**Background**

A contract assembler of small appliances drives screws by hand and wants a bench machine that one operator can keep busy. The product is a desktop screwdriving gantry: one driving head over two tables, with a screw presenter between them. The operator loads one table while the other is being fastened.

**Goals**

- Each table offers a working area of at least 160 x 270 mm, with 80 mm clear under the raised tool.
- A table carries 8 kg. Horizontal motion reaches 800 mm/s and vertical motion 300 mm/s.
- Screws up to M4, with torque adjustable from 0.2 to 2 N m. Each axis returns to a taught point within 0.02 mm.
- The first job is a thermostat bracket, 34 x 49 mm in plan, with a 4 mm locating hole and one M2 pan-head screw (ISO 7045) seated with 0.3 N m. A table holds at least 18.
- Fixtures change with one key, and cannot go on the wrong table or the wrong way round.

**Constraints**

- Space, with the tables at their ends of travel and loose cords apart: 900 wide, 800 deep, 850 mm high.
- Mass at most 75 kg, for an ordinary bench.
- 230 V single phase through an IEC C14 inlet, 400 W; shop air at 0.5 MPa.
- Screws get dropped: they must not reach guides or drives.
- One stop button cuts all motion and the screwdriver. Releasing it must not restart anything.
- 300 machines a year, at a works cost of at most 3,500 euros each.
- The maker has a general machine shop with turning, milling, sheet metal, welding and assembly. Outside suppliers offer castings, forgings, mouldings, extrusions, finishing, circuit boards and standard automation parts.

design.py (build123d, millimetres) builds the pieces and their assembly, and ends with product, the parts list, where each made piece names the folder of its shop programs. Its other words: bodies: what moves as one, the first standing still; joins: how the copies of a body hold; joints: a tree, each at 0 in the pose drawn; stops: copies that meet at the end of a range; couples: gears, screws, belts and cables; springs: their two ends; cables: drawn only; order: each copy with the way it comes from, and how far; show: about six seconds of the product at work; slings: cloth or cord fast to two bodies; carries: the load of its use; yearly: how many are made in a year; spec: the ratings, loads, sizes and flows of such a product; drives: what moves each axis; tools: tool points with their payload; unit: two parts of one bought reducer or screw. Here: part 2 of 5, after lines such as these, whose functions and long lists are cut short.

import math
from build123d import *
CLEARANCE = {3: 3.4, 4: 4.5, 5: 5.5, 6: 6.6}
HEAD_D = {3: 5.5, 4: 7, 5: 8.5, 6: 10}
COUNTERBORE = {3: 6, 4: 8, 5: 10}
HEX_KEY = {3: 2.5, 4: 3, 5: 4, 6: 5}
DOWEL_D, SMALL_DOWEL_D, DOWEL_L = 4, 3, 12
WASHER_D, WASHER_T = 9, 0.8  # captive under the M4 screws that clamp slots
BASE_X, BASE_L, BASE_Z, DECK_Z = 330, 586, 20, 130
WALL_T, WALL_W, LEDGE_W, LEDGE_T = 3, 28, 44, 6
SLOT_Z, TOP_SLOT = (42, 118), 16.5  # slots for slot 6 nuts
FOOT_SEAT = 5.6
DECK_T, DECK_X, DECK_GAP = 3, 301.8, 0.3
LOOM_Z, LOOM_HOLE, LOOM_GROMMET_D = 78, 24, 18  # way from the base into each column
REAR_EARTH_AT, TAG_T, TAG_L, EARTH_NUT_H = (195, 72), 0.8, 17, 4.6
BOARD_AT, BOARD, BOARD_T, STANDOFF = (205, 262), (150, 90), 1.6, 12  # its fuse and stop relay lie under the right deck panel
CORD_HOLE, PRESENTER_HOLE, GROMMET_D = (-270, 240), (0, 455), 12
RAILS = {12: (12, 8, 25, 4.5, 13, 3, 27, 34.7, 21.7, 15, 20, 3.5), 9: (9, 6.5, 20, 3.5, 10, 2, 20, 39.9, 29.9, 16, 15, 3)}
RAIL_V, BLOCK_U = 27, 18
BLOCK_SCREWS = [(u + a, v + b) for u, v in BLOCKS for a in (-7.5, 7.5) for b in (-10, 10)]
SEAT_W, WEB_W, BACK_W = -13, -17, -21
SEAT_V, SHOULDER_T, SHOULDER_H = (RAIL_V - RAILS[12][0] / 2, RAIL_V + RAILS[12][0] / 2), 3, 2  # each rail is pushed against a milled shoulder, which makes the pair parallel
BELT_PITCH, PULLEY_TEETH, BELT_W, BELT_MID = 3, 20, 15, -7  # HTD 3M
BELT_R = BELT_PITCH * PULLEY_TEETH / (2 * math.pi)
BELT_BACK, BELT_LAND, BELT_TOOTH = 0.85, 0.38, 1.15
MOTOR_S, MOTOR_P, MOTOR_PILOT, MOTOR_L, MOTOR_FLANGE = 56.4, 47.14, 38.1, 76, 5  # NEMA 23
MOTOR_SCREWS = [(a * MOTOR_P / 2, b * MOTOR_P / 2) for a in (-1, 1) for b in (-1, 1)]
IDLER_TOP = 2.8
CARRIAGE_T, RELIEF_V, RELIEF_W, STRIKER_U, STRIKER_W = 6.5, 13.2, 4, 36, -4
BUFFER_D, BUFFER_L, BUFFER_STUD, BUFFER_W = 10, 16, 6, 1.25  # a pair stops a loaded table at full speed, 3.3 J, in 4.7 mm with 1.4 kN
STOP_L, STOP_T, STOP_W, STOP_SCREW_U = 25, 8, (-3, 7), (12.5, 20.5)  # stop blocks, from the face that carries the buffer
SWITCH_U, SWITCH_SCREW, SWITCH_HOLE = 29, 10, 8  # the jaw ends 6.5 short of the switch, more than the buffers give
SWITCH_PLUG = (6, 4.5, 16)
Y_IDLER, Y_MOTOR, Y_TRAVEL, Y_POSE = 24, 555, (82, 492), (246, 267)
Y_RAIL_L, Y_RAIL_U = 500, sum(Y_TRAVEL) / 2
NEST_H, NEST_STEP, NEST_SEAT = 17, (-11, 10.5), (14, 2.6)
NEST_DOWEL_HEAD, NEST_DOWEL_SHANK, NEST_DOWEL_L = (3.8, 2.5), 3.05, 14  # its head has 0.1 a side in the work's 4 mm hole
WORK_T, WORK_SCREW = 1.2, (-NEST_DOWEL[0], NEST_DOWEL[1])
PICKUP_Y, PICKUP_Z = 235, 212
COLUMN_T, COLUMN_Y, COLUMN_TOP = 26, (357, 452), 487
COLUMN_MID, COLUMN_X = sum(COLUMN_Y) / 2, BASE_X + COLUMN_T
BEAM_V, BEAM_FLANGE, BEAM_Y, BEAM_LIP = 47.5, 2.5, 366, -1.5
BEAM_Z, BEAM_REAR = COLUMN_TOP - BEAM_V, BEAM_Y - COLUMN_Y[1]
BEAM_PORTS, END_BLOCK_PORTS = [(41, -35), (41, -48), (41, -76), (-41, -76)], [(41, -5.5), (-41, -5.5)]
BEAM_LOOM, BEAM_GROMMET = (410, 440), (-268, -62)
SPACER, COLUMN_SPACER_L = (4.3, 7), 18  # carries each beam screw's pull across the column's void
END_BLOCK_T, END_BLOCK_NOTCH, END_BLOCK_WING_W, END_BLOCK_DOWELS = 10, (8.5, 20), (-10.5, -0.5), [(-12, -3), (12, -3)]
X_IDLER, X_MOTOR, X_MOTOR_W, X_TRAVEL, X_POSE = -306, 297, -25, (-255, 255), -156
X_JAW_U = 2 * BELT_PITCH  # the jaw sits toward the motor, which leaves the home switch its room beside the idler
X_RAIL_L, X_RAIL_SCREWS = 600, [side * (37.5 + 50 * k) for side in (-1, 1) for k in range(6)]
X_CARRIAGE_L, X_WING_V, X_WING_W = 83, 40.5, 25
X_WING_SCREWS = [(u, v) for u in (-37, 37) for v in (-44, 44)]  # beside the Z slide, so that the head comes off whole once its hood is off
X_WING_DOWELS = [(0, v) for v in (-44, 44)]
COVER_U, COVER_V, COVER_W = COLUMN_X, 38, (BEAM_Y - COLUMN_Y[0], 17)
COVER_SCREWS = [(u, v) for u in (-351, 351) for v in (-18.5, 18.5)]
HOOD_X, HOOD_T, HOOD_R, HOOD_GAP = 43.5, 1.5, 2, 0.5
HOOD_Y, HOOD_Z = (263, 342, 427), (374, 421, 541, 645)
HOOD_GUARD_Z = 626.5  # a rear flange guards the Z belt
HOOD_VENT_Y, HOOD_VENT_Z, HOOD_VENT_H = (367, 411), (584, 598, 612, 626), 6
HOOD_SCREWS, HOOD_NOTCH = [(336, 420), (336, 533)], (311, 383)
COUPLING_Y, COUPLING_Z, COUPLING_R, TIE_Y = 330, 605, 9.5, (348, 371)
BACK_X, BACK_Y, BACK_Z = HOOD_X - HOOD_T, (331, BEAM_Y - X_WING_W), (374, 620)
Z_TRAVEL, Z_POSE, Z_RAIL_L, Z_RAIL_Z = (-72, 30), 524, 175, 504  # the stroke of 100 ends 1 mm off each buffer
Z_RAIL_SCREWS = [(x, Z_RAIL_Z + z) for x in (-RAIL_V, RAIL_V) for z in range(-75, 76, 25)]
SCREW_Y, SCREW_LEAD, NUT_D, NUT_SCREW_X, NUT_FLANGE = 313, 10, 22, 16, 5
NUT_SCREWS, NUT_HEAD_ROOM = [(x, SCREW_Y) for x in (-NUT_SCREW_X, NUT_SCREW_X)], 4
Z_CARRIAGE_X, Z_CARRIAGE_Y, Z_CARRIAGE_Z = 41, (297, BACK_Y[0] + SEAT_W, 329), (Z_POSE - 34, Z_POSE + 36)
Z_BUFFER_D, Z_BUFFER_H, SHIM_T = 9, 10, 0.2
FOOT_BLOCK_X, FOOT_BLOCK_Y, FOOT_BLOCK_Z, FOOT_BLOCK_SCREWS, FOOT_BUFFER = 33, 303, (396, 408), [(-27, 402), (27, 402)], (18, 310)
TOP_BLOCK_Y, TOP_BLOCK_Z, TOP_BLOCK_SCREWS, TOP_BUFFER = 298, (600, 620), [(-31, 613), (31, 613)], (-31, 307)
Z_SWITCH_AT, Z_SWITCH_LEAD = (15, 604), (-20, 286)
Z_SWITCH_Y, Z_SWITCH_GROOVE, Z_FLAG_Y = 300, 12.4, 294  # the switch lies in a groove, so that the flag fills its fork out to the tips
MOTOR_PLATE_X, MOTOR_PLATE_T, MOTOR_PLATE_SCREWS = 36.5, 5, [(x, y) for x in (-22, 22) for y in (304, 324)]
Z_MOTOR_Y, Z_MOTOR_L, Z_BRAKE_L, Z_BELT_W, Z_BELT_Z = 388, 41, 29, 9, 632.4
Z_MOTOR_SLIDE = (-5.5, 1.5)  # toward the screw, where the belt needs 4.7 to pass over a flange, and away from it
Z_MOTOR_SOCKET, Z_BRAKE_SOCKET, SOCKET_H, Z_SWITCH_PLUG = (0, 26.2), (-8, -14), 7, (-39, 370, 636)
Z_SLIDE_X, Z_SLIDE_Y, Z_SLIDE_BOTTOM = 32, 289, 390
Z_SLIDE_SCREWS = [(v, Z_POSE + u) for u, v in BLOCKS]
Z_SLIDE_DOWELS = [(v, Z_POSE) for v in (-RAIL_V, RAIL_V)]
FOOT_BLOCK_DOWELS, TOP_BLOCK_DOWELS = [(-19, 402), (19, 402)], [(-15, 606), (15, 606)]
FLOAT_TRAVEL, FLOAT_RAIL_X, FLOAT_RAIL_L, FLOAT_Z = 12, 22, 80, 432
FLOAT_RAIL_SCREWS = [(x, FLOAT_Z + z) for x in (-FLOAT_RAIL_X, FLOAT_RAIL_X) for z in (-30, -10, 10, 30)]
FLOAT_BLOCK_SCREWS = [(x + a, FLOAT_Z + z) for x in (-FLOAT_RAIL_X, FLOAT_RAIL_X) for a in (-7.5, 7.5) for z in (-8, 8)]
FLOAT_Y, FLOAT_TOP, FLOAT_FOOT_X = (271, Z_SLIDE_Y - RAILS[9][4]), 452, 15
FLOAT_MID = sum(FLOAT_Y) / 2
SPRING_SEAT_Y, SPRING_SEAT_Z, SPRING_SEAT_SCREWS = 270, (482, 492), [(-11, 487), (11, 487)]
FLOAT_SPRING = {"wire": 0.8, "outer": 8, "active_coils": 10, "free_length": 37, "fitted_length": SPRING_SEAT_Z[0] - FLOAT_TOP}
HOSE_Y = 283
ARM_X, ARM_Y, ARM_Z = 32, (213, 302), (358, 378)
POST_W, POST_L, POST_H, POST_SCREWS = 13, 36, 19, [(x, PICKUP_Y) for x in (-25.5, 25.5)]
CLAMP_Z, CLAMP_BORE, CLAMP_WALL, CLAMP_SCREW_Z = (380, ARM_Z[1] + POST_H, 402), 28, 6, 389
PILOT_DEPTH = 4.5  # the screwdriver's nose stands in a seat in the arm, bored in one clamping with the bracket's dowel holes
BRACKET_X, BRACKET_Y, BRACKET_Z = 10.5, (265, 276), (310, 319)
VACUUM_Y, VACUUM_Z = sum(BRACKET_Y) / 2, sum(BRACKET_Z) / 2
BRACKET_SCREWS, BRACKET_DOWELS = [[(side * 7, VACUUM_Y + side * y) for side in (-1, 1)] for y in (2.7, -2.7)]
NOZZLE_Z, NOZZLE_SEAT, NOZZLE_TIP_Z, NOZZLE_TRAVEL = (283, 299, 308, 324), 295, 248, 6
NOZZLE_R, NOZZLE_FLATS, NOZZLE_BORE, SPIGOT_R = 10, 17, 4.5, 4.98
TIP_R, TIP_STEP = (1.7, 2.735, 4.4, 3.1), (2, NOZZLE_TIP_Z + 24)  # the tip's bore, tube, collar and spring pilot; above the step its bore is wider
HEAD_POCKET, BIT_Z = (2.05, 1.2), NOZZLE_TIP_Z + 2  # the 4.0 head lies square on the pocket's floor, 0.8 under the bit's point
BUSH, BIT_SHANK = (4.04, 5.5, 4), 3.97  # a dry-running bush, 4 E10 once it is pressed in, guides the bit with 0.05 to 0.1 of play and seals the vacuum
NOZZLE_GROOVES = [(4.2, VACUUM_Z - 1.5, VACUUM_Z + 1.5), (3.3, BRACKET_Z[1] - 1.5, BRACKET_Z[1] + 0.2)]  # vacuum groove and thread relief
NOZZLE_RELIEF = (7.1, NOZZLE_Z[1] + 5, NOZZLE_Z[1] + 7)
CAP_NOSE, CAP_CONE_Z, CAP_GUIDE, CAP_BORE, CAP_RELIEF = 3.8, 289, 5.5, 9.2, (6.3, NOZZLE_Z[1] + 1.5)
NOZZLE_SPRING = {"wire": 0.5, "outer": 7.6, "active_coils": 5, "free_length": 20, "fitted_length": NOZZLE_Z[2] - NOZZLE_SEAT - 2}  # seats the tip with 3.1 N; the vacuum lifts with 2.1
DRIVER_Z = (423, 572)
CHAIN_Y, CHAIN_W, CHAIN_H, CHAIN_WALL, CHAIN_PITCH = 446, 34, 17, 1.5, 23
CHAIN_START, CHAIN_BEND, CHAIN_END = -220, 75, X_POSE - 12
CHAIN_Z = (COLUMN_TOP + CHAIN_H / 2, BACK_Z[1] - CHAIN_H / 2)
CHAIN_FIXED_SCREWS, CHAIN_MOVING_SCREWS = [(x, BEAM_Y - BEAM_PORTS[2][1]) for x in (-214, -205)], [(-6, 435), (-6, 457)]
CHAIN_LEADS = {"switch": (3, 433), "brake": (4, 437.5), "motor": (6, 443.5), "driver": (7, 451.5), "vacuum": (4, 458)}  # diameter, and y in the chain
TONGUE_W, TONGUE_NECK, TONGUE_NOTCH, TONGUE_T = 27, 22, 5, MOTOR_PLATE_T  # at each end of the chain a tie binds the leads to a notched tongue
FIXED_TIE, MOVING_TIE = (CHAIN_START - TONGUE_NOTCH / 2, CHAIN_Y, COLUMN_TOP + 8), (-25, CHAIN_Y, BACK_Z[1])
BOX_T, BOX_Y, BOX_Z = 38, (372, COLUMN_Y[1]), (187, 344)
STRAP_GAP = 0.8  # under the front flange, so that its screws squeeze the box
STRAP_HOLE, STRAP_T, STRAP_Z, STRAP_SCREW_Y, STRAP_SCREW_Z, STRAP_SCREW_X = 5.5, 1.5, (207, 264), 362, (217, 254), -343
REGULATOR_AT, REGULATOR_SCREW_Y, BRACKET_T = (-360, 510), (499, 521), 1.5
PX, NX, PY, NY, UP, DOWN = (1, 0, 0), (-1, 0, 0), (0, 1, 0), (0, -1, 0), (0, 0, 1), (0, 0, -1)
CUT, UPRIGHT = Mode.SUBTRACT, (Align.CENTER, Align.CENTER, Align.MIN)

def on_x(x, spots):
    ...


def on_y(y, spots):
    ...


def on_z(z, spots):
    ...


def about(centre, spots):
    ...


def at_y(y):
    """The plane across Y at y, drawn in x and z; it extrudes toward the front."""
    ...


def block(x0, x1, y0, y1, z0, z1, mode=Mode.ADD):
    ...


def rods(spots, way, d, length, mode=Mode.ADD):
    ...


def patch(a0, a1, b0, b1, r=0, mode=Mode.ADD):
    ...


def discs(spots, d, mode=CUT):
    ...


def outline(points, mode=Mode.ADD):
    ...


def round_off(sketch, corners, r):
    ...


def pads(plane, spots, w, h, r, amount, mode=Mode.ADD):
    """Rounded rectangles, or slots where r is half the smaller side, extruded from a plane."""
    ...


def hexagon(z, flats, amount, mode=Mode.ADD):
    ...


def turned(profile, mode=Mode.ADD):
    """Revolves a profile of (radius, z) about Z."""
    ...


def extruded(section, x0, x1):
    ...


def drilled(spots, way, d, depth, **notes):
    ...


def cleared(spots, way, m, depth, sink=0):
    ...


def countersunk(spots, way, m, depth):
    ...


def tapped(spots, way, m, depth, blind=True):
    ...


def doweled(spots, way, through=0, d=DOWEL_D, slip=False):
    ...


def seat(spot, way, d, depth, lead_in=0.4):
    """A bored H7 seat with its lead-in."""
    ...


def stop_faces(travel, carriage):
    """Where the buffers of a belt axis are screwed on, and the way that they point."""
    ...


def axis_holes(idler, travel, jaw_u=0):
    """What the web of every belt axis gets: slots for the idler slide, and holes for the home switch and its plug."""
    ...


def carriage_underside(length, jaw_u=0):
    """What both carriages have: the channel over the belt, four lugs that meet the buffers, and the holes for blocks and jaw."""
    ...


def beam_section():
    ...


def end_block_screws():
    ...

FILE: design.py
def make_beam():
    with BuildPart() as beam:
        extruded(beam_section(), -BASE_X, BASE_X)
        axis_holes(X_IDLER, X_TRAVEL, X_JAW_U)
        rods([(X_MOTOR, 0, BACK_W)], UP, 23, WEB_W - BACK_W, CUT)
        pads(Plane.XY.offset(BEAM_REAR), [(X_MOTOR + 10, 0)], MOTOR_S + 23, MOTOR_S + 3, 5.2, WALL_T, CUT)
        tapped([(u, v, SEAT_W) for u in X_RAIL_SCREWS for v in (-RAIL_V, RAIL_V)], DOWN, 3, 6.5)
        tapped(on_z(SEAT_W, about((X_MOTOR, 0), MOTOR_SCREWS) + end_block_screws()), DOWN, 4, SEAT_W - X_MOTOR_W, False)
        for u, way in ((-BASE_X, PX), (BASE_X, NX)):
            tapped(on_x(u, BEAM_PORTS), way, 4, 11)
        tapped([(x, BEAM_V, BEAM_Y - y) for x, y in CHAIN_FIXED_SCREWS], NY, 3, 5.5, False)
        drilled(on_y(BEAM_V, [BEAM_GROMMET]), NY, LOOM_GROMMET_D, BEAM_FLANGE)
    return beam.part


def make_beam_end_block():  # ties the beam's open front to the column, which lies on x = 0; it fits between the rails' shoulders, and its legs carry the buffers
    half, wing, (notch_u, notch_v) = SEAT_V[1] - 0.05, BEAM_V - BEAM_FLANGE - 0.2, END_BLOCK_NOTCH
    leg, top = BASE_X - stop_faces(X_TRAVEL, X_CARRIAGE_L)[1][0], STOP_W[1]
    with BuildPart() as end:
        with BuildSketch(Plane.XY.offset(SEAT_W)) as plan:
            patch(0, leg, -half, half)
            patch(notch_u, leg, -notch_v, notch_v, mode=CUT)
            round_off(plan, [(notch_u, -notch_v), (notch_u, notch_v)], 4.2)
        extrude(amount=top - SEAT_W)
        with BuildSketch(Plane.XY.offset(END_BLOCK_WING_W[0])) as wings:
            patch(0, leg, -half, half)
            patch(0, END_BLOCK_T, -wing, wing)
            round_off(wings, [(END_BLOCK_T, -half), (END_BLOCK_T, half)], 4.2)
            patch(0, leg, -half, half, mode=CUT)
        extrude(amount=END_BLOCK_WING_W[1] - END_BLOCK_WING_W[0])
        cleared([(END_BLOCK_T / 2, v, top) for v in (-RAIL_V, RAIL_V)], DOWN, 4, top - SEAT_W)
        tapped(on_x(0, END_BLOCK_PORTS), PX, 4, END_BLOCK_T, False)
        doweled(on_x(0, END_BLOCK_DOWELS), PX, notch_u)
        tapped([(leg, v, BUFFER_W) for v in (-RAIL_V, RAIL_V)], NX, 4, BUFFER_STUD + 1.2)
    return end.part


def cover_section():
    back, face = COVER_W
    with BuildSketch() as section:
        outline([(0, face), (29, face), (COVER_V, face - 3), (COVER_V, face - 5.5), (28.6, face - 2.5), (22.5, face - 2.5), (22.5, back), (14.5, back), (14.5, face - 2.5), (0, face - 2.5)])
        for v in (1.8, 5.4, 9):
            patch(v - 0.6, v + 0.6, face - 0.5, face, mode=CUT)
        mirror(about=Plane.YZ)
    return section.sketch


def make_beam_cover():
    with BuildPart() as cover:
        extruded(cover_section(), -COVER_U, COVER_U)
        countersunk(on_z(COVER_W[1], COVER_SCREWS), DOWN, 4, COVER_W[1] - COVER_W[0])
    return cover.part


def make_x_carriage():
    with BuildPart() as carriage:
        with BuildSketch(Plane.YZ):
            patch(-BEAM_V, BEAM_V, 0, X_WING_W)
            patch(-X_WING_V, X_WING_V, CARRIAGE_T, X_WING_W, mode=CUT)
        extrude(amount=X_CARRIAGE_L / 2, both=True)
        carriage_underside(X_CARRIAGE_L, X_JAW_U)
        tapped(on_z(X_WING_W, X_WING_SCREWS), DOWN, 4, 12.5)
        doweled(on_z(X_WING_W, X_WING_DOWELS), DOWN)
    return carriage.part


# ---------------------------------------------------------------- head

def back_plate_screws():
    return [(u, BEAM_Z + v) for u, v in X_WING_SCREWS]


def make_z_back_plate():
    front, thick = BACK_Y[0], BACK_Y[1] - BACK_Y[0]
    with BuildPart() as plate:
        block(-BACK_X, BACK_X, *BACK_Y, *BACK_Z)
        pads(at_y(front), [(side * (SEAT_V[0] - SHOULDER_T / 2), Z_RAIL_Z) for side in (-1, 1)], SHOULDER_T, Z_RAIL_L, 0, SHOULDER_H)  # the rails' shoulders
        cleared(on_y(front, back_plate_screws()), PY, 4, thick, 4.5)
        doweled(on_y(front, about((0, BEAM_Z), X_WING_DOWELS)), PY, thick, slip=True)
        doweled(on_y(front, FOOT_BLOCK_DOWELS + TOP_BLOCK_DOWELS), PY, thick)
        tapped(on_y(front, Z_RAIL_SCREWS), PY, 3, 6.5)
        tapped(on_y(front, FOOT_BLOCK_SCREWS), PY, 4, thick, False)
        tapped(on_y(front, TOP_BLOCK_SCREWS), PY, 5, thick, False)
        for x, way in ((-BACK_X, PX), (BACK_X, NX)):
            tapped(on_x(x, HOOD_SCREWS), way, 3, 8)
    return plate.part


def make_z_foot_block():  # holds the ball screw's floating bearing, a 696, with 0.5 of room under it
    with BuildPart() as foot:
        block(-FOOT_BLOCK_X, FOOT_BLOCK_X, FOOT_BLOCK_Y, BACK_Y[0], *FOOT_BLOCK_Z)
        drilled([(0, SCREW_Y, FOOT_BLOCK_Z[1])], DOWN, 12.5, FOOT_BLOCK_Z[1] - FOOT_BLOCK_Z[0])
        seat((0, SCREW_Y, FOOT_BLOCK_Z[1]), DOWN, 15, 5.5)
        tapped([(*FOOT_BUFFER, FOOT_BLOCK_Z[1])], DOWN, 4, 6)
        cleared(on_y(FOOT_BLOCK_Y, FOOT_BLOCK_SCREWS), PY, 4, BACK_Y[0] - FOOT_BLOCK_Y, 5)
        doweled(on_y(BACK_Y[0], FOOT_BLOCK_DOWELS), NY, slip=True)
    return foot.part


def make_z_top_block():  # holds the ball screw's fixed bearings, a pair of 708, on a shim that is chosen to take up their end play
    with BuildPart() as top:
        block(-Z_CARRIAGE_X, Z_CARRIAGE_X, TOP_BLOCK_Y, BACK_Y[0], *TOP_BLOCK_Z)
        drilled([(0, SCREW_Y, TOP_BLOCK_Z[1])], DOWN, 18, TOP_BLOCK_Z[1] - TOP_BLOCK_Z[0])
        seat((0, SCREW_Y, TOP_BLOCK_Z[1]), DOWN, 22, 14 + SHIM_T)
        tapped(on_z(TOP_BLOCK_Z[1], MOTOR_PLATE_SCREWS), DOWN, 4, 9)
        tapped([(*TOP_BUFFER, TOP_BLOCK_Z[0])], UP, 4, 5.5)
        drilled(on_z(TOP_BLOCK_Z[0], NUT_SCREWS), UP, COUNTERBORE[4], NUT_HEAD_ROOM, blind=True)  # take the heads of the ball nut's screws while the buffer gives
        cleared(on_y(TOP_BLOCK_Y, TOP_BLOCK_SCREWS), PY, 5, BACK_Y[0] - TOP_BLOCK_Y)
        block(Z_SWITCH_AT[0] - Z_SWITCH_GROOVE / 2, Z_SWITCH_AT[0] + Z_SWITCH_GROOVE / 2, TOP_BLOCK_Y, Z_SWITCH_Y, *TOP_BLOCK_Z, CUT)
        tapped([(Z_SWITCH_AT[0], Z_SWITCH_Y, Z_SWITCH_AT[1] + SWITCH_SCREW)], PY, 3, 6.5)
        doweled(on_y(BACK_Y[0], TOP_BLOCK_DOWELS), NY, slip=True)
    return top.part


def tie_tongue(root, tie):
    """In plan: a tongue from x = root, with a notch on each side at x = tie."""
    patch(root, tie - 1.5 * TONGUE_NOTCH, CHAIN_Y - TONGUE_W / 2, CHAIN_Y + TONGUE_W / 2, 1)
    for side in (-1, 1):
        patch(tie - TONGUE_NOTCH / 2, tie + TONGUE_NOTCH / 2, CHAIN_Y + side * TONGUE_NECK / 2, CHAIN_Y + side * CHAIN_W / 2, 0.5, CUT)


def make_z_motor_plate():  # also clamps the fixed bearings and guards the belt from below; its tongues carry the drag chain and anchor its leads
    slide = Z_MOTOR_SLIDE[1] - Z_MOTOR_SLIDE[0]
    with BuildPart() as plate:
        with BuildSketch():
            patch(-MOTOR_PLATE_X, MOTOR_PLATE_X, HOOD_Y[0] + 5, Z_MOTOR_Y + 35, 3)
            patch(-12, 4, Z_MOTOR_Y, CHAIN_Y + CHAIN_W / 2, 2)
            tie_tongue(0, MOVING_TIE[0])
            discs([(0, SCREW_Y)], 18)
            discs([Z_SWITCH_LEAD], GROMMET_D)
            discs(MOTOR_PLATE_SCREWS, CLEARANCE[4] + 0.5)
            with Locations((0, Z_MOTOR_Y + sum(Z_MOTOR_SLIDE) / 2)):
                SlotCenterToCenter(slide, MOTOR_PILOT + 0.4, rotation=90, mode=CUT)
                with Locations(*MOTOR_SCREWS):
                    SlotCenterToCenter(slide, CLEARANCE[4], rotation=90, mode=CUT)
        extrude(amount=MOTOR_PLATE_T)
        tapped(on_z(MOTOR_PLATE_T, CHAIN_MOVING_SCREWS), DOWN, 3, MOTOR_PLATE_T, False)
    return plate.part


def z_block_screws():
    return [(v, Z_POSE + u) for u, v in BLOCK_SCREWS]


def make_z_carriage():
    front, back, boss = Z_CARRIAGE_Y
    with BuildPart() as carriage:
        block(-Z_CARRIAGE_X, Z_CARRIAGE_X, front, back, *Z_CARRIAGE_Z)
        block(-13, 13, back, boss, *Z_CARRIAGE_Z)
        cleared(on_y(front, z_block_screws()), PY, 3, back - front, 4)
        tapped(on_y(front, Z_SLIDE_SCREWS), PY, 4, 10)
        doweled(on_y(front, Z_SLIDE_DOWELS), PY)
        drilled([(0, SCREW_Y, Z_CARRIAGE_Z[1])], DOWN, 14, Z_CARRIAGE_Z[1] - Z_CARRIAGE_Z[0])
        seat((0, SCREW_Y, Z_CARRIAGE_Z[1]), DOWN, NUT_D, 31)
        tapped(on_z(Z_CARRIAGE_Z[1], NUT_SCREWS), DOWN, 4, 6.2)
    return carriage.part


def make_z_slide():
    thick, top = Z_CARRIAGE_Y[0] - Z_SLIDE_Y, Z_CARRIAGE_Z[1]
    with BuildPart() as slide:
        block(-Z_SLIDE_X, Z_SLIDE_X, Z_SLIDE_Y, Z_CARRIAGE_Y[0], Z_SLIDE_BOTTOM, top)
        block(Z_SWITCH_AT[0] - 1.25, Z_SWITCH_AT[0] + 1.25, Z_SLIDE_Y, Z_FLAG_Y, top, Z_SWITCH_AT[1] - Z_TRAVEL[1] + 2)  # the home switch's flag
        cleared(on_y(Z_SLIDE_Y, Z_SLIDE_SCREWS), PY, 4, thick)
        doweled(on_y(Z_SLIDE_Y, Z_SLIDE_DOWELS), PY, thick, slip=True)
        tapped(on_y(Z_SLIDE_Y, FLOAT_RAIL_SCREWS), PY, 3, thick, False)
        tapped(on_y(Z_SLIDE_Y, SPRING_SEAT_SCREWS), PY, 4, thick, False)
    return slide.part


def guide_spots():
    return [(x, FLOAT_MID) for x in (-FLOAT_RAIL_X, FLOAT_RAIL_X)]


def make_spring_seat():
    thick = SPRING_SEAT_Z[1] - SPRING_SEAT_Z[0]
    with BuildPart() as spring_seat:
        block(-30, 30, SPRING_SEAT_Y, Z_SLIDE_Y, *SPRING_SEAT_Z)
        cleared(on_z(SPRING_SEAT_Z[1], guide_spots()), DOWN, 5, thick)
        tapped([(0, HOSE_Y, SPRING_SEAT_Z[1])], DOWN, 5, thick, False)  # two fittings anchor the vacuum tube
        cleared(on_y(SPRING_SEAT_Y, SPRING_SEAT_SCREWS), PY, 4, Z_SLIDE_Y - SPRING_SEAT_Y)
    return spring_seat.part


def coil(spring):
    with BuildPart() as tube:
        rods([(0, 0, 0)], UP, spring["outer"], spring["fitted_length"])
        rods([(0, 0, 0)], UP, spring["outer"] - 2 * spring["wire"], spring["fitted_length"], CUT)
    return tube.part


def make_float_spring():
    return coil(FLOAT_SPRING)


def make_nozzle_spring():
    return coil(NOZZLE_SPRING)


def make_float_plate():
    thick, foot, shoulder = FLOAT_Y[1] - FLOAT_Y[0], ARM_Z[1], FLOAT_Z - 16
    with BuildPart() as plate:
        with BuildSketch(at_y(FLOAT_Y[1])) as face:
            patch(-34, 34, shoulder, FLOAT_TOP)
            patch(-19.5, 19.5, foot, shoulder)
            round_off(face, [(-19.5, shoulder), (19.5, shoulder)], 5.5)
            with Locations((0, foot)):
                SlotOverall(100, 13, rotation=90, mode=CUT)  # arch over the vacuum fitting
        extrude(amount=thick)
        cleared(on_y(FLOAT_Y[0], FLOAT_BLOCK_SCREWS), PY, 3, thick, 4.5)
        tapped(on_z(FLOAT_TOP, guide_spots()), DOWN, 4, 12)
        tapped([(x, FLOAT_MID, foot) for x in (-FLOAT_FOOT_X, FLOAT_FOOT_X)], UP, 4, 12)
    return plate.part


def make_driver_arm():
    thick = ARM_Z[1] - ARM_Z[0]
    with BuildPart() as arm:
        block(-ARM_X, ARM_X, *ARM_Y, *ARM_Z)
        chamfer(arm.edges().filter_by(Axis.Z).group_by(Axis.Y)[0], 4)
        drilled([(0, PICKUP_Y, ARM_Z[1])], DOWN, 14, thick)
        seat((0, PICKUP_Y, ARM_Z[1]), DOWN, CLAMP_BORE, PILOT_DEPTH)
        tapped(on_z(ARM_Z[1], POST_SCREWS), DOWN, 4, 8)
        cleared(on_z(ARM_Z[1], BRACKET_SCREWS), DOWN, 3, thick, 7)
        doweled(on_z(ARM_Z[1], BRACKET_DOWELS), DOWN, thick, SMALL_DOWEL_D, slip=True)
        cleared([(x, FLOAT_MID, ARM_Z[0]) for x in (-FLOAT_FOOT_X, FLOAT_FOOT_X)], UP, 4, thick)
        tapped([(0, VACUUM_Y, ARM_Z[1])], DOWN, 5, 7)
        drilled([(0, VACUUM_Y, ARM_Z[0])], UP, 4.2, thick - 8, sink=(7.4, 0.8))  # vacuum way with its O-ring's recess
        rods([(0, VACUUM_Y, ARM_Z[0])], UP, 7.4, 0.8, CUT)
    return arm.part


def make_clamp_post():  # its outer face lies on x = 0
    with BuildPart() as post:
        block(-POST_W, 0, -POST_L / 2, POST_L / 2, 0, POST_H)
        pads(Plane.YZ, [(0, POST_H / 2)], 24, 11, 2.1, -1.5, CUT)
        pads(Plane.YZ, [(0, POST_H / 2)], 20, 7, 2.1, -POST_W, CUT)
        cleared([(POST_SCREWS[1][0] - ARM_X, 0, POST_H)], DOWN, 4, POST_H)
        for y, way in ((-POST_L / 2, PY), (POST_L / 2, NY)):
            drilled([(-8.5, y, POST_H / 2)], way, 4, 4, blind=True)
    return post.part


def make_driver_clamp():  # finds its place on the screwdriver's nose, before its screws are tightened
    (low, flange, top), half = CLAMP_Z, CLAMP_BORE / 2 + CLAMP_WALL
    with BuildPart() as clamp:
        block(-ARM_X, ARM_X, PICKUP_Y - 20.5, PICKUP_Y + 20.5, flange, top)
        chamfer(clamp.edges().filter_by(Axis.Z), 4)
        pads(Plane.XY.offset(low), [(0, PICKUP_Y)], 2 * (ARM_X - POST_W) - 1, 2 * half, 3, flange - low)
        seat((0, PICKUP_Y, top), DOWN, CLAMP_BORE, top - low)
        cleared(on_z(top, POST_SCREWS), DOWN, 4, top - flange)
        tapped([(0, PICKUP_Y - half, CLAMP_SCREW_Z)], PY, 6, CLAMP_WALL + 1, False)
    return clamp.part


def make_nozzle_bracket():
    nose = PICKUP_Y - BRACKET_X
    with BuildPart() as bracket:
        with BuildSketch(Plane.YZ) as side:
            outline([(nose, BRACKET_Z[0]), (BRACKET_Y[1], BRACKET_Z[0]), (BRACKET_Y[1], ARM_Z[0]), (BRACKET_Y[0], ARM_Z[0]), (BRACKET_Y[0], BRACKET_Z[1]), (nose, BRACKET_Z[1])])
            round_off(side, [(BRACKET_Y[1], BRACKET_Z[0]), (BRACKET_Y[0], BRACKET_Z[1])], 6)
        extrude(amount=BRACKET_X, both=True)
        fillet(bracket.edges().filter_by(Axis.Z).group_by(Axis.Y)[0], 8)
        drilled([(0, PICKUP_Y, BRACKET_Z[1])], DOWN, 10, BRACKET_Z[1] - BRACKET_Z[0], reamed=True)
        tapped(on_z(ARM_Z[0], BRACKET_SCREWS), DOWN, 3, 9)
        doweled(on_z(ARM_Z[0], BRACKET_DOWELS), DOWN, d=SMALL_DOWEL_D)
        drilled([(0, VACUUM_Y, ARM_Z[0])], DOWN, 4.2, ARM_Z[0] - VACUUM_Z, blind=True)  # vacuum way
        drilled([(0, nose, VACUUM_Z)], PY, 4.2, VACUUM_Y - nose, blind=True, tap=5, tap_depth=7.5)
        rods([(0, nose, VACUUM_Z)], PY, 5, 6, CUT)  # a set screw with sealant plugs this end
        with Locations(*[Plane((0, VACUUM_Y, VACUUM_Z), z_dir=way) for way in (PY, DOWN)]):  # the drills' points
            Cone(2.05, 0, 1.25, align=UPRIGHT, mode=CUT)
    return bracket.part


def spanner_flats():
    for side in (-1, 1):
        block(side * NOZZLE_FLATS / 2, side * NOZZLE_R, -NOZZLE_R, NOZZLE_R, NOZZLE_Z[0], BRACKET_Z[0], CUT)


def make_nozzle_body():
    (_, bottom, roof, top), (low, high), (_, bush_d, bush_l) = NOZZLE_Z, BRACKET_Z, BUSH
    with BuildPart() as body:
        turned([(7, bottom), (NOZZLE_R - 0.5, bottom), (NOZZLE_R, bottom + 0.5), (NOZZLE_R, low - 0.5), (NOZZLE_R - 0.5, low), (SPIGOT_R, low), (SPIGOT_R, high - 1.9), (SPIGOT_R - 0.4, high - 1.5),
                (4, high - 1.5), (4, top - 0.6), (3.4, top), (NOZZLE_BORE / 2, top), (NOZZLE_BORE / 2, roof), (6, roof), (6, bottom + 5), (7, bottom + 5)])
        rods([(0, 0, top)], DOWN, bush_d, bush_l, CUT)
        rods([(0, 0, top)], DOWN, bush_d - 0.2, bush_l + 0.5, CUT)
        for r, z0, z1 in NOZZLE_GROOVES:
            turned([(r, z0), (6, z0), (6, z1), (r, z1)], CUT)
        rods([(0, 0, NOZZLE_RELIEF[1])], UP, 2 * NOZZLE_RELIEF[0], NOZZLE_RELIEF[2] - NOZZLE_RELIEF[1], CUT)
        spanner_flats()
        drilled([(0, NOZZLE_GROOVES[0][0], VACUUM_Z)], NY, 2, 2.5)
    return body.part


def make_nozzle_cap():  # guides the tip over 12 mm, to 0.1 at its mouth
    (low, joint), (r, relief) = NOZZLE_Z[:2], CAP_RELIEF
    with BuildPart() as cap:
        turned([(CAP_GUIDE / 2, low), (CAP_NOSE, low), (NOZZLE_R, CAP_CONE_Z), (NOZZLE_R, joint), (r, joint), (r, relief), (7, relief), (7, joint + 4.4), (6.4, joint + 5),
                (CAP_BORE / 2, joint + 5), (CAP_BORE / 2, NOZZLE_SEAT), (CAP_GUIDE / 2, NOZZLE_SEAT)])
        spanner_flats()
    return cap.part


def make_nozzle_tip():
    low, top, (bore, tube, collar, pilot) = NOZZLE_TIP_Z, NOZZLE_Z[2] - NOZZLE_TRAVEL, TIP_R
    (pocket, deep), (wide, step) = HEAD_POCKET, TIP_STEP
    with BuildPart() as tip:
        turned([(bore, low + deep), (pocket, low + deep), (pocket, low + 0.35), (pocket + 0.2, low), (tube - 0.15, low), (tube, low + 0.6), (tube, NOZZLE_SEAT), (collar, NOZZLE_SEAT),
                (collar, NOZZLE_SEAT + 2), (pilot, NOZZLE_SEAT + 2), (pilot, top), (wide, top), (wide, step), (bore, step - 0.1)])
    return tip.part


def hood_side(side):
    """The flat of one side of the hood, in y and z, up to the start of its two bends."""
    bend = HOOD_T + HOOD_R
    with BuildSketch() as flat:
        outline([(HOOD_Y[0] + 5, HOOD_Z[0]), (HOOD_Y[1], HOOD_Z[0]), (HOOD_Y[1], HOOD_Z[2]), (HOOD_Y[2], HOOD_Z[2]), (HOOD_Y[2], HOOD_Z[3] - bend),
                 (HOOD_Y[0] + bend, HOOD_Z[3] - bend), (HOOD_Y[0] + bend, HOOD_Z[1]), (HOOD_Y[0] + 5, HOOD_Z[1])])
        round_off(flat, [(HOOD_Y[1], HOOD_Z[2])], 6)
        round_off(flat, [(HOOD_Y[2], HOOD_Z[2]), (HOOD_Y[1], HOOD_Z[0])], 2)
        with Locations(*[(sum(HOOD_VENT_Y) / 2, z) for z in HOOD_VENT_Z]):
            SlotOverall(HOOD_VENT_Y[1] - HOOD_VENT_Y[0], HOOD_VENT_H, mode=CUT)
        discs(HOOD_SCREWS, 3.8)
        if side < 0:
            with Locations((HOOD_NOTCH[0], HOOD_Z[0])):
                SlotOverall(2 * (HOOD_NOTCH[1] - HOOD_Z[0]) + 8, 8, rotation=90, mode=CUT)
            for z in (COUPLING_Z - 9, COUPLING_Z + 9):  # for the coupling's front tie
                patch(TIE_Y[0] - 2.2, TIE_Y[0] + 2.2, z - 1.2, z + 1.2, mode=CUT)
    return flat.sketch


def hood_half(side):
    """The hood is too deep a U for the brake, so it is two halves, welded down the middle and ground"""
    bend, outer = HOOD_T + HOOD_R, side * HOOD_X
    corner, rear = outer - side * bend, HOOD_Y[2] - bend
    with BuildPart() as hood:
        extrude(Plane.YZ.offset(outer) * hood_side(side), HOOD_T, dir=(-side, 0, 0))
        with BuildSketch(Plane.XY.offset(HOOD_Z[1])):
            with Locations((corner, HOOD_Y[0] + bend)):
                Circle(bend)
                Circle(HOOD_R, mode=CUT)
            patch(corner, outer, HOOD_Y[0], HOOD_Y[0] + bend, mode=Mode.INTERSECT)
        extrude(amount=HOOD_Z[3] - bend - HOOD_Z[1])
        with BuildSketch(at_y(rear)):
            with Locations((corner, HOOD_Z[3] - bend)):
                Circle(bend)
                Circle(HOOD_R, mode=CUT)
            patch(corner, outer, HOOD_Z[3] - bend, HOOD_Z[3], mode=Mode.INTERSECT)
        extrude(amount=rear - HOOD_Y[0] - bend)
        with BuildSketch(Plane.YZ):
            with Locations((rear, HOOD_Z[3] - bend)):
                Circle(bend)
                Circle(HOOD_R, mode=CUT)
            patch(rear, HOOD_Y[2], HOOD_Z[3] - bend, HOOD_Z[3], mode=Mode.INTERSECT)
            patch(HOOD_Y[2] - HOOD_T, HOOD_Y[2], HOOD_GUARD_Z, HOOD_Z[3] - bend)
        extrude(amount=corner - side * HOOD_T)
        block(0, corner, HOOD_Y[0], HOOD_Y[0] + HOOD_T, HOOD_Z[1], HOOD_Z[3] - HOOD_T - HOOD_GAP)
        block(0, corner, HOOD_Y[0], rear, HOOD_Z[3] - HOOD_T, HOOD_Z[3])
    return hood.part


def make_left_hood():
    return hood_half(-1)


def make_right_hood():
    return hood_half(1)

# ---------------------------------------------------------------- brackets

def strap_path():
    """The strap's corners, on the side that faces the box and the column."""
    return [(-COLUMN_X - STRAP_GAP, COLUMN_Y[0]), (-COLUMN_X - STRAP_GAP, BOX_Y[0]), (-COLUMN_X - BOX_T, BOX_Y[0]), (-COLUMN_X - BOX_T, BOX_Y[1]), (-BASE_X - 5, BOX_Y[1])]


def make_box_strap():
    inner = strap_path()
    outer = [(x + STRAP_T * a, y + STRAP_T * b) for (x, y), (a, b) in zip(inner, [(-1, 0), (-1, -1), (-1, -1), (-1, 1), (0, 1)])]
    with BuildPart() as strap:
        with BuildSketch(Plane.XY.offset(STRAP_Z[0])) as section:
            outline(inner + outer[::-1])
            round_off(section, [outer[1], inner[2], inner[3]], STRAP_T)
            round_off(section, [inner[1], outer[2], outer[3]], 2 * STRAP_T)
        extrude(amount=STRAP_Z[1] - STRAP_Z[0])
        rods([(-COLUMN_X, STRAP_SCREW_Y, z) for z in STRAP_SCREW_Z], NX, CLEARANCE[4], STRAP_GAP + STRAP_T, CUT)
        rods([(STRAP_SCREW_X, BOX_Y[1], z) for z in STRAP_SCREW_Z], PY, STRAP_HOLE, STRAP_T, CUT)
    return strap.part


def make_regulator_bracket():
    x, y = REGULATOR_AT
    corners = [(-BASE_X, 108), (-BASE_X, DECK_Z), (x - 20, DECK_Z), (x - 20, DECK_Z - BRACKET_T), (-BASE_X - BRACKET_T, DECK_Z - BRACKET_T), (-BASE_X - BRACKET_T, 108)]
    with BuildPart() as bracket:
        with BuildSketch(at_y(y)) as section:
            outline(corners)
            round_off(section, [corners[1]], 2 * BRACKET_T)
            round_off(section, [corners[4]], BRACKET_T)
        extrude(amount=21, both=True)
        fillet(bracket.edges().filter_by(Axis.Z).group_by(Axis.X)[0], 16)
        rods([(x, y, DECK_Z)], DOWN, 30.5, BRACKET_T, CUT)
        rods([(-BASE_X, s, SLOT_Z[1]) for s in REGULATOR_SCREW_Y], NX, CLEARANCE[6], BRACKET_T, CUT)
    return bracket.part


# ---------------------------------------------------------------- standard parts

def shank(m, length):
    return [(m / 2, 0.12 * m - length), (0.38 * m, -length), (0, -length)]


def make_cap_screw(m, length):
    with BuildPart() as screw:
        turned([(0, m), (HEAD_D[m] / 2, m), (HEAD_D[m] / 2, 0), (m / 2, 0), *shank(m, length)])
        hexagon(m, HEX_KEY[m], -0.55 * m, CUT)
    return screw.part


def make_sems_screw():  # M4 x 12 with a captive washer, which bears on z = 0
    with BuildPart() as screw:
        add(Pos(0, 0, WASHER_T) * make_cap_screw(4, 12))
        rods([(0, 0, 0)], UP, WASHER_D, WASHER_T)
    return screw.part


def make_button_screw(m, length):
    r, high = 0.95 * m, 0.55 * m
    with BuildPart() as screw:
        with BuildSketch(Plane.XZ):
            with BuildLine():
                Polyline((r, 0.15 * high), (r, 0), (m / 2, 0), *shank(m, length), (0, high), (0.42 * m, high))
                RadiusArc((0.42 * m, high), (r, 0.15 * high), 1.2 * m)
            make_face()
        revolve(axis=Axis.Z)
        hexagon(high, 0.63 * m, -0.65 * high, CUT)
    return screw.part


def make_sunk_screw(m, length):
    with BuildPart() as screw:
        turned([(0, 0), (1.12 * m, 0), (m / 2, -0.62 * m), *shank(m, length)])
        hexagon(0, 0.63 * m, -0.38 * m, CUT)
    return screw.part


def make_set_screw(m, length):
    with BuildPart() as screw:
        turned([(0, 0), (m / 2, 0), *shank(m, length)])
        hexagon(0, m / 2, -0.39 * m, CUT)
    return screw.part


def nut(bore, flats, high):
    with BuildPart() as hexagon_nut:
        hexagon(0, flats, high)
        rods([(0, 0, 0)], UP, bore, high, CUT)
    return hexagon_nut.part


def ring(bore, outside, high):
    with BuildPart() as plain_ring:
        turned([(bore / 2, 0), (outside / 2, 0), (outside / 2, high), (bore / 2, high)])
    return plain_ring.part


def pin(d, length):
    with BuildPart() as dowel:
        turned([(0, 0), (d / 2 - 0.25, 0), (d / 2, 0.4), (d / 2, length - 0.4), (d / 2 - 0.25, length), (0, length)])
    return dowel.part


def make_stud_nut():
    return nut(3, 5.5, 2.4)


def make_earth_nut():  # the teeth under its flange are left out
    with BuildPart() as flange_nut:
        hexagon(0, 7, EARTH_NUT_H)
        turned([(0, 0), (5, 0), (5, 0.8), (3.5, 1.5), (0, 1.5)])
        rods([(0, 0, 0)], UP, 4, EARTH_NUT_H, CUT)
    return flange_nut.part


def make_lock_nut():
    return nut(8, 13, 4)


def make_button_nut():
    return nut(19, 22, 3)


def make_panel_nut():
    return nut(12, 14, 2.5)


def make_stop_ring():
    return ring(22, 29, 6)


def make_dowel():
    return pin(DOWEL_D, DOWEL_L)


def make_small_dowel():
    return pin(SMALL_DOWEL_D, DOWEL_L)


def spring_pin(d, length):
    r = d / 2
    with BuildPart() as rolled:
        turned([(0.6 * r, 0), (0.8 * r, 0), (r, 0.4 * r), (r, length - 0.4 * r), (0.8 * r, length), (0.6 * r, length)])
        block(-0.06 * d, 0.06 * d, -d, 0, 0, length, CUT)
    return rolled.part


def make_nest_dowel():  # its head seats on z = 0; its shank goes on into the fixture plate
    (d, high), r = NEST_DOWEL_HEAD, NEST_DOWEL_SHANK / 2
    with BuildPart() as locator:
        turned([(0, high), (d / 2 - 0.6, high), (d / 2, WORK_T), (d / 2, 0), (r, 0), (r, 0.4 - NEST_DOWEL_L), (r - 0.25, -NEST_DOWEL_L), (0, -NEST_DOWEL_L)])
    return locator.part


def make_nest_pin():
    return spring_pin(2, 8)


def make_column_spacer():
    return ring(*SPACER, COLUMN_SPACER_L)


def make_bit_bush():
    return ring(BUSH[0], BUSH[1] + 0.02, BUSH[2])


def make_bearing_shim():
    return ring(16, 21.9, SHIM_T)


def make_float_guide():  # a shoulder screw; its shoulder seats on z = 0
    length = SPRING_SEAT_Z[1] - FLOAT_TOP
    with BuildPart() as screw:
        turned([(0, length + 4), (4.5, length + 4), (4.5, length), (2.5, length), (2.5, 0), (1.5, 0), (1.5, -2), (2, -2), *shank(4, 8)])
        hexagon(length + 4, 2.5, -2, CUT)
    return screw.part


def make_nest_ring():
    with BuildPart() as washer:
        turned([(2.15, 0), (6.9, 0), (6.9, NEST_SEAT[1]), (4.48, NEST_SEAT[1]), (2.15, NEST_SEAT[1] - 2.33)])
    return washer.part


def make_clinch_nut():
    with BuildPart() as clinch:
        turned([(3, -0.9), (4.37, -0.9), (4.37, 0), (5.5, 0), (5.5, 4), (3, 4)])
    return clinch.part


def make_slot_nut():  # slot 6, M6; it bears under the lips on z = 0
    with BuildPart() as slot_nut:
        block(-6, 11, -5.3, 5.3, -5, 0)
        chamfer(slot_nut.edges().filter_by(Axis.X).group_by(Axis.Z)[0], 1.8)
        block(-6, 11, -2.95, 2.95, 0, 0.9)
        rods([(0, 0, 1)], DOWN, 6, 7, CUT)
    return slot_nut.part


def make_foot():
    with BuildPart() as foot:
        turned([(3.2, 0), (19, 0), (16, -BASE_Z), (6.5, -BASE_Z), (6.5, -FOOT_SEAT), (3.2, -FOOT_SEAT)])
    return foot.part


def standoff(m, length, flats, depth):
    with BuildPart() as post:
        Cylinder(0.59 * flats, length, align=UPRIGHT)
        chamfer(post.edges().filter_by(GeomType.CIRCLE), 0.08 * flats)
        with BuildSketch():
            RegularPolygon(flats / 2, 6, major_radius=False, rotation=30)
        extrude(amount=length, mode=Mode.INTERSECT)
        with Locations((0, 0, 0), (0, 0, length - depth)):
            Cylinder(m / 2, depth, align=UPRIGHT, mode=CUT)
    return post.part


def make_standoff():
    return standoff(3, STANDOFF, 5.5, STANDOFF / 2)


def make_cord_gland():  # body, seal and dome nut, tightened on the 7 mm cord; it bears on its bracket at z = 0
    with BuildPart() as gland:
        turned([(0, -7), (7.3, -7), (8, -6.3), (8, 0), (9.5, 0), (9.5, 1), (8, 1), (8, 6.5), (9.1, 6.5), (9.1, 18), (8.2, 21), (6.2, 23), (0, 23)])
        hexagon(1, 19, 4.5)
        hexagon(6.5, 19, 8)
        turned([(0, -7), (5.4, -7), (5.4, 5.5), (3.5, 12), (3.5, 21.5), (5.7, 21.5), (5.7, 23), (0, 23)], CUT)
    return gland.part


def make_gland_nut():
    return nut(16, 22, 5)


def make_earth_tag():
    with BuildPart() as tag:
        rods([(0, 0, 0)], UP, 8, TAG_T)
        block(0, 9, -2, 2, 0, TAG_T)
        rods([(8, 0, 2.2)], PX, 4.4, TAG_L - 8)
        rods([(0, 0, 0)], UP, 4.3, 1, CUT)
    return tag.part


def grommet(hole, panel):
    r = hole / 2
    with BuildPart() as rubber:
        turned([(r - 2, 1.5), (r + 2, 1.5), (r + 2, 0), (r, 0), (r, -panel), (r + 0.9, -panel), (r - 0.5, -panel - 1.5), (r - 2, -panel - 1.5)])
    return rubber.part


def make_beam_grommet():
    return grommet(LOOM_GROMMET_D, BEAM_FLANGE)


def make_loom_grommet():
    return grommet(LOOM_GROMMET_D, WALL_T)


def make_plate_grommet():
    return grommet(GROMMET_D, MOTOR_PLATE_T)


def make_grommet():
    return grommet(GROMMET_D, DECK_T)


def make_o_ring():
    with BuildPart() as seal:
        Torus(3.1, 0.5)
    return seal.part


def make_fixed_bearing_inner():
    return ring(8, 12.5, 7)


def make_fixed_bearing_outer():
    return ring(12.7, 22, 7)


def make_foot_bearing_inner():
    return ring(6, 8.9, 5)


def make_foot_bearing_outer():
    return ring(9.1, 15, 5)


# ---------------------------------------------------------------- bought drive parts

def rail_section(size, play):
    w, n, h = RAILS[size][0] / 2 + play, RAILS[size][0] * 0.415 + play, RAILS[size][1]
    half = [(w, 0), (w, 0.45 * h), (n, 0.63 * h), (w, 0.8 * h), (w, h + play)]
    with BuildSketch() as section:
        outline(half + [(-v, z) for v, z in half[::-1]])
    return section.sketch


def rail(size, length):
    _, high, pitch, sink = RAILS[size][:4]
    with BuildPart() as bar:
        extruded(rail_section(size, 0), -length / 2, length / 2)
        with Locations((0, 0, high)):
            with GridLocations(pitch, 1, length // pitch, 1):
                CounterBoreHole(1.75, 3, sink)
    return bar.part


def ball_block(size):
    top, gap, wide, length, steel, along, across, deep = RAILS[size][4:]
    with BuildPart() as runner:
        block(-steel / 2, steel / 2, -wide / 2, wide / 2, gap, top)
        block(-length / 2, length / 2, 0.4 - wide / 2, wide / 2 - 0.4, gap, top - 0.5)
        extrude(Plane.YZ * rail_section(size, 0.1), length, both=True, mode=CUT)
        rods([(a * along / 2, b * across / 2, top) for a in (-1, 1) for b in (-1, 1)], DOWN, 3, deep, CUT)
    return runner.part


def make_y_rail():
    return rail(12, Y_RAIL_L)


def make_x_rail():
    return rail(12, X_RAIL_L)


def make_z_rail():
    return rail(12, Z_RAIL_L)


def make_float_rail():
    return rail(9, FLOAT_RAIL_L)


def make_ball_block():
    return ball_block(12)


def make_float_block():
    return ball_block(9)


def stepper_case(length, shaft, hole):
    with BuildPart() as case:
        block(-MOTOR_S / 2, MOTOR_S / 2, -MOTOR_S / 2, MOTOR_S / 2, -length, 0)
        chamfer(case.edges().filter_by(Axis.Z), 3)
        pads(Plane.XY.offset(-MOTOR_FLANGE), [(1.15 * x, 1.15 * y) for x, y in MOTOR_SCREWS], 16.6, 16.6, 4.8, -length, CUT)
        rods([(0, 0, 0)], UP, MOTOR_PILOT, 1.6)
        rods(on_z(0, MOTOR_SCREWS), DOWN, hole, MOTOR_FLANGE, CUT)
        rods([(0, 0, 1.6)], DOWN, shaft + 0.2, 22, CUT)
    return case.part


def stepper_shaft(d):
    with BuildPart() as shaft:
        turned([(0, -20), (d / 2, -20), (d / 2, 20.5), (d / 2 - 0.5, 21), (0, 21)])
        block(d / 2 - 0.5, d, -d, d, 6, 21, CUT)
    return shaft.part


def make_axis_motor():
    return stepper_case(MOTOR_L, 8, 5.1)


def make_axis_motor_shaft():
    return stepper_shaft(8)


def plug_socket(at, z, wide):
    """A keyed socket that hangs from a face at z, with its plug in it."""
    pads(Plane.XY.offset(z), [at], wide, 5, 0, 2 - SOCKET_H)
    pads(Plane.XY.offset(z), [at], wide - 1.5, 4, 0, -SOCKET_H)


def make_z_motor():
    with BuildPart() as motor:
        add(stepper_case(Z_MOTOR_L, 6.35, 4))
        plug_socket(Z_MOTOR_SOCKET, -Z_MOTOR_L, 16)
    return motor.part


def make_z_motor_shaft():
    return stepper_shaft(6.35)


def make_z_brake():
    with BuildPart() as brake:
        turned([(0, -Z_MOTOR_L), (23, -Z_MOTOR_L), (23, 2 - Z_MOTOR_L - Z_BRAKE_L), (21, -Z_MOTOR_L - Z_BRAKE_L), (0, -Z_MOTOR_L - Z_BRAKE_L)])
        plug_socket(Z_BRAKE_SOCKET, -Z_MOTOR_L - Z_BRAKE_L, 8)
    return brake.part


def pulley(width, bore, set_screw):
    """20 teeth HTD 3M, flanged, about the middle of its face."""
    face, r = width + 1.3, BELT_R - BELT_LAND
    with BuildPart() as wheel:
        with BuildSketch() as teeth:
            Circle(r - 0.02)
            with PolarLocations(r, PULLEY_TEETH):
                SlotOverall(2.56, 1.96, mode=CUT)
        extrude(amount=face / 2, both=True)
        rods([(0, 0, face / 2), (0, 0, -face / 2 - 1.2)], UP, 22, 1.2)
        rods([(0, 0, -face)], UP, bore, 2 * face, CUT)
        if set_screw:
            rods([(0, 0, 0)], PX, 4, r, CUT)
    return wheel.part


def make_axis_pulley():
    return pulley(BELT_W, 8, True)


def make_z_pulley():
    return pulley(Z_BELT_W, 6.35, True)


def make_idler():
    return pulley(BELT_W, 8.2, False)


def make_idler_sleeve():
    return ring(5.05, 8, IDLER_TOP - WEB_W)


def belt(centres, width):
    """A loop round two pulleys of 20 teeth: one at the origin, the other on +x."""
    wrap = math.pi * BELT_R

    def point(s, out):
        s, r = s % (2 * (centres + wrap)), BELT_R + out
        if s < centres:
            return s, r
        if s < centres + wrap:
            return centres + r * math.sin((s - centres) / BELT_R), r * math.cos((s - centres) / BELT_R)
        if s < 2 * centres + wrap:
            return 2 * centres + wrap - s, -r
        return -r * math.sin((s - 2 * centres - wrap) / BELT_R), -r * math.cos((s - 2 * centres - wrap) / BELT_R)

    tooth = [(-0.9, -BELT_LAND), (-0.45, -BELT_LAND - BELT_TOOTH), (0.45, -BELT_LAND - BELT_TOOTH), (0.9, -BELT_LAND)]
    inside = [point(k * BELT_PITCH + s, out) for k in range(round(2 * (centres + wrap) / BELT_PITCH)) for s, out in tooth]
    with BuildSketch() as back:
        with Locations((centres / 2, 0)):
            SlotCenterToCenter(centres, 2 * (BELT_R + BELT_BACK))
    with BuildPart() as loop:
        extrude(Pos(0, 0, -width / 2) * Face(back.wire(), [Wire.make_polygon(inside)]), width, dir=UP, clean=False)
    return loop.part


def make_y_belt():
    return belt(Y_MOTOR - Y_IDLER, BELT_W)


def make_x_belt():
    return belt(X_MOTOR - X_IDLER, BELT_W)


def make_z_belt():
    return belt(Z_MOTOR_Y - SCREW_Y, Z_BELT_W)


def buffer(d, high, stud):
    r = d / 2
    with BuildPart() as stop:
        turned([(0, -stud), (2, -stud), (2, 0), (r, 0), (r, high - 0.8), (r - 0.8, high), (0, high)])
    return stop.part


def make_axis_buffer():
    return buffer(BUFFER_D, BUFFER_L, BUFFER_STUD)


def make_z_buffer():
    return buffer(Z_BUFFER_D, Z_BUFFER_H, 4)


def make_switch_plug():  # mated, on the switch's short lead, which runs along z
    wide, thick, length = SWITCH_PLUG
    with BuildPart() as plug:
        pads(Plane.XY, [(0, 0)], wide, thick, 0.5, length / 2)
        pads(Plane.XY, [(0, 0)], wide - 1, thick - 0.6, 0.5, length)
        rods([(0, 0, 0)], UP, 3, length, CUT)
    return plug.part


def make_home_switch():  # the light beam crosses the fork at x = 0
    with BuildPart() as switch:
        block(-3, 3, -6, 6, 0, 11)
        block(-3, 3, -2, 2, 5, 11, CUT)
        block(-SWITCH_SCREW - 3, -3, -6, 6, 0, 2)
        rods([(-SWITCH_SCREW, 0, 0)], UP, 3.2, 2, CUT)
    return switch.part


def make_ball_screw():
    low, high, top = FOOT_BLOCK_Z[1], TOP_BLOCK_Z[1] - 14, TOP_BLOCK_Z[1]
    with BuildPart() as screw:
        turned([(0, low - 6), (2.6, low - 6), (3, low - 5.6), (3, low), (4, low), (4, low + 3), (6, low + 3), (6, high), (4, high), (4, top + 5.5), (3.175, top + 5.5),
                (3.175, top + 18.5), (2.7, top + 19), (0, top + 19)])
        block(2.675, 4, -4, 4, top + 7, top + 19, CUT)
    return screw.part


def make_ball_nut():  # its flange bears on z = 0
    with BuildPart() as ball_nut:
        turned([(6.05, -30), (NUT_D / 2 - 0.5, -30), (NUT_D / 2 - 0.01, -29.5), (NUT_D / 2 - 0.01, 0), (21, 0), (21, NUT_FLANGE), (6.05, NUT_FLANGE)])
        block(-25, 25, -13, 13, -40, 10, Mode.INTERSECT)
        rods([(-NUT_SCREW_X, 0, 0), (NUT_SCREW_X, 0, 0)], UP, 4.5, NUT_FLANGE, CUT)
    return ball_nut.part


def make_drag_chain():
    low, high = CHAIN_Z
    radius, middle = (high - low) / 2, (high + low) / 2

    def band(half):
        with BuildSketch(at_y(CHAIN_Y)) as side:
            with Locations((CHAIN_BEND, middle)):
                Circle(radius + half)
                Circle(radius - half, mode=CUT)
            patch(CHAIN_BEND - 100, CHAIN_BEND, low - 20, high + 20, mode=CUT)
            patch(CHAIN_START, CHAIN_BEND, low - half, low + half)
            patch(CHAIN_END, CHAIN_BEND, high - half, high + half)
        return side.sketch

    joints = [Pos(CHAIN_BEND - k * CHAIN_PITCH, CHAIN_Y, z) for z, end in ((low, CHAIN_START), (high, CHAIN_END)) for k in range(1, int((CHAIN_BEND - end - 15) / CHAIN_PITCH) + 1)]
    joints += [Pos(CHAIN_BEND, CHAIN_Y, middle) * Rot(0, 22.5 * k, 0) * Pos(0, 0, radius) for k in range(9)]
    inner = CHAIN_W - 2 * CHAIN_WALL
    with BuildPart() as chain:
        extrude(band(CHAIN_H / 2), CHAIN_W / 2, both=True)
        extrude(band(CHAIN_H / 2 - CHAIN_WALL), inner / 2, both=True, mode=CUT)
        with Locations(*joints):
            Box(1.6, inner, CHAIN_H + 2, mode=CUT)
        with Locations(*[joint * Pos(0, y, 0) * Rot(90, 0, 0) for joint in joints for y in (-CHAIN_W / 2, CHAIN_W / 2)]):
            Cylinder(5.5, 0.7, mode=CUT)
        block(CHAIN_START, CHAIN_START + 20, CHAIN_Y - inner / 2, CHAIN_Y + inner / 2, low, low + CHAIN_H, CUT)  # the end links are open to their screws
        block(CHAIN_END, CHAIN_END + 12, CHAIN_Y - inner / 2, CHAIN_Y + inner / 2, high - CHAIN_H, high, CUT)
        block(CHAIN_START, CHAIN_START + 2, CHAIN_Y - inner / 2, CHAIN_Y + inner / 2, COLUMN_TOP, FIXED_TIE[2])
        with BuildSketch(Plane.XY.offset(FIXED_TIE[2])):
            tie_tongue(CHAIN_START + 2, FIXED_TIE[0])
        extrude(amount=-TONGUE_T)
        rods(on_z(COLUMN_TOP, CHAIN_FIXED_SCREWS), UP, 3.4, CHAIN_WALL, CUT)
        rods(on_z(BACK_Z[1], about((X_POSE, 0), CHAIN_MOVING_SCREWS)), DOWN, 3.4, CHAIN_WALL, CUT)
    return chain.part


def on_tongue(lead):
    """Where a lead lies in the tied row: across the tongue, and off its face."""
    sizes, k = [d for d, _ in CHAIN_LEADS.values()], list(CHAIN_LEADS).index(lead)
    return sum(sizes[:k]) + (sizes[k] - sum(sizes)) / 2, sizes[k] / 2


def make_chain_tie():  # drawn tight round a tongue's neck and the row of leads
    with BuildSketch() as bundle:
        patch(-TONGUE_NECK / 2, TONGUE_NECK / 2, -TONGUE_T, 0)
        for lead, (d, _) in CHAIN_LEADS.items():
            discs([on_tongue(lead)], d - 0.2, Mode.ADD)
        make_hull()
    with BuildPart() as tie:
        with BuildSketch():
            offset(bundle.sketch, 1, kind=Kind.INTERSECTION, mode=Mode.ADD)
            add(bundle.sketch, mode=CUT)
        extrude(amount=1.8, both=True)
    return tie.part


# ---------------------------------------------------------------- the screwdriver, about its own axis

def make_driver_housing():
    low, top = DRIVER_Z
    with BuildPart() as housing:
        with BuildSketch(Plane.XZ):
            with BuildLine():
                Polyline((16, low + 55), (16, low), (0, low), (0, top), (9.5, top), (11, top - 1.5), (11.5, top - 8))
                Spline((11.5, top - 8), (15.6, top - 18), (17.7, top - 36), (17.8, top - 55), (16.6, top - 78), (16, low + 55), tangents=[(0.6, -1), (0, -1)])
            make_face()
        revolve(axis=Axis.Z)
        with Locations(Rot(0, 0, 150) * Pos(13.5, 0, top - 11) * Rot(90, 0, 0)):  # hanging eye
            Cylinder(4.5, 4)
            with Locations((1.6, 1, 0)):
                Cylinder(1.2, 4, mode=CUT)
        with Locations(*[Rot(0, 0, a) * Pos(16, 0, low + 27) for a in (212, 226, 240, 254, 32, 46, 60, 74)]):  # grip ribs
            Box(1.2, 1.4, 48, mode=CUT)
        with Locations(*[Rot(0, 0, a) * Pos(17.4, 0, top - z) for a in (222, 256, 42, 76) for z in (24, 28)]):  # vents
            Box(3, 5.5, 1.6, mode=CUT)
        for turn, z, wide, tall in DRIVER_CONTROLS:
            pads(Plane(Rot(0, 0, turn) * Plane.YZ.offset(14.5).location), [(0, z)], wide, tall, wide / 2, 6, CUT)
            with BuildSketch(Plane(Rot(0, 0, turn) * Plane.XZ.location)):  # seam between its shells
                outline([(15.5, low), (20, low), (20, top - 8), (11, top - 8), (15, top - 18), (17.1, top - 36), (17.1, top - 55), (16, top - 78), (15.5, low + 55)])
            extrude(amount=0.25, both=True, mode=CUT)
        with Locations(*[Rot(0, 0, a) * Pos(r, 0, z) * Rot(0, 90, 0) for a in (15, 105) for r, z in ((17.5, top - 53), (16, low + 6))], Rot(0, 0, 240) * Pos(11.3, 0, top - 5) * Rot(0, 90, 0)):  # screws
            Cylinder(1.5, 3, mode=CUT)
    return housing.part


DRIVER_CONTROLS = [(150, 506, 13, 62), (330, 531, 8, 20)]  # start lever and reversing switch: bearing, height, width, length


def make_driver_controls():
    with BuildPart() as controls:
        for turn, z, wide, tall in DRIVER_CONTROLS:
            pads(Plane(Rot(0, 0, turn) * Plane.YZ.offset(14.5).location), [(0, z)], wide - 0.2, tall - 0.2, wide / 2, 4.8)
    return controls.part


def make_driver_nose():
    low, flange, r, end = DRIVER_Z[0], CLAMP_Z[2], CLAMP_BORE / 2 - 0.01, ARM_Z[1] - PILOT_DEPTH + 0.5
    with BuildPart() as nose:
        turned([(0, low), (15.5, low), (15, low - 7), (16, low - 12), (18.5, flange + 3), (18.5, flange), (r, flange), (r, end + 0.5), (r - 0.5, end), (6.1, end), (6.1, flange + 8), (0, flange + 8)])
    return nose.part


def make_driver_spindle():
    with BuildPart() as spindle:
        turned([(2, ARM_Z[0] + 6), (5, ARM_Z[0] + 6), (6, ARM_Z[0] + 8), (6, CLAMP_Z[2] + 7.9), (0, CLAMP_Z[2] + 7.9), (0, CLAMP_Z[1]), (2, CLAMP_Z[1])])
        block(1.3, 2.5, -2, 2, CLAMP_Z[1] - 8, CLAMP_Z[1])
    return spindle.part
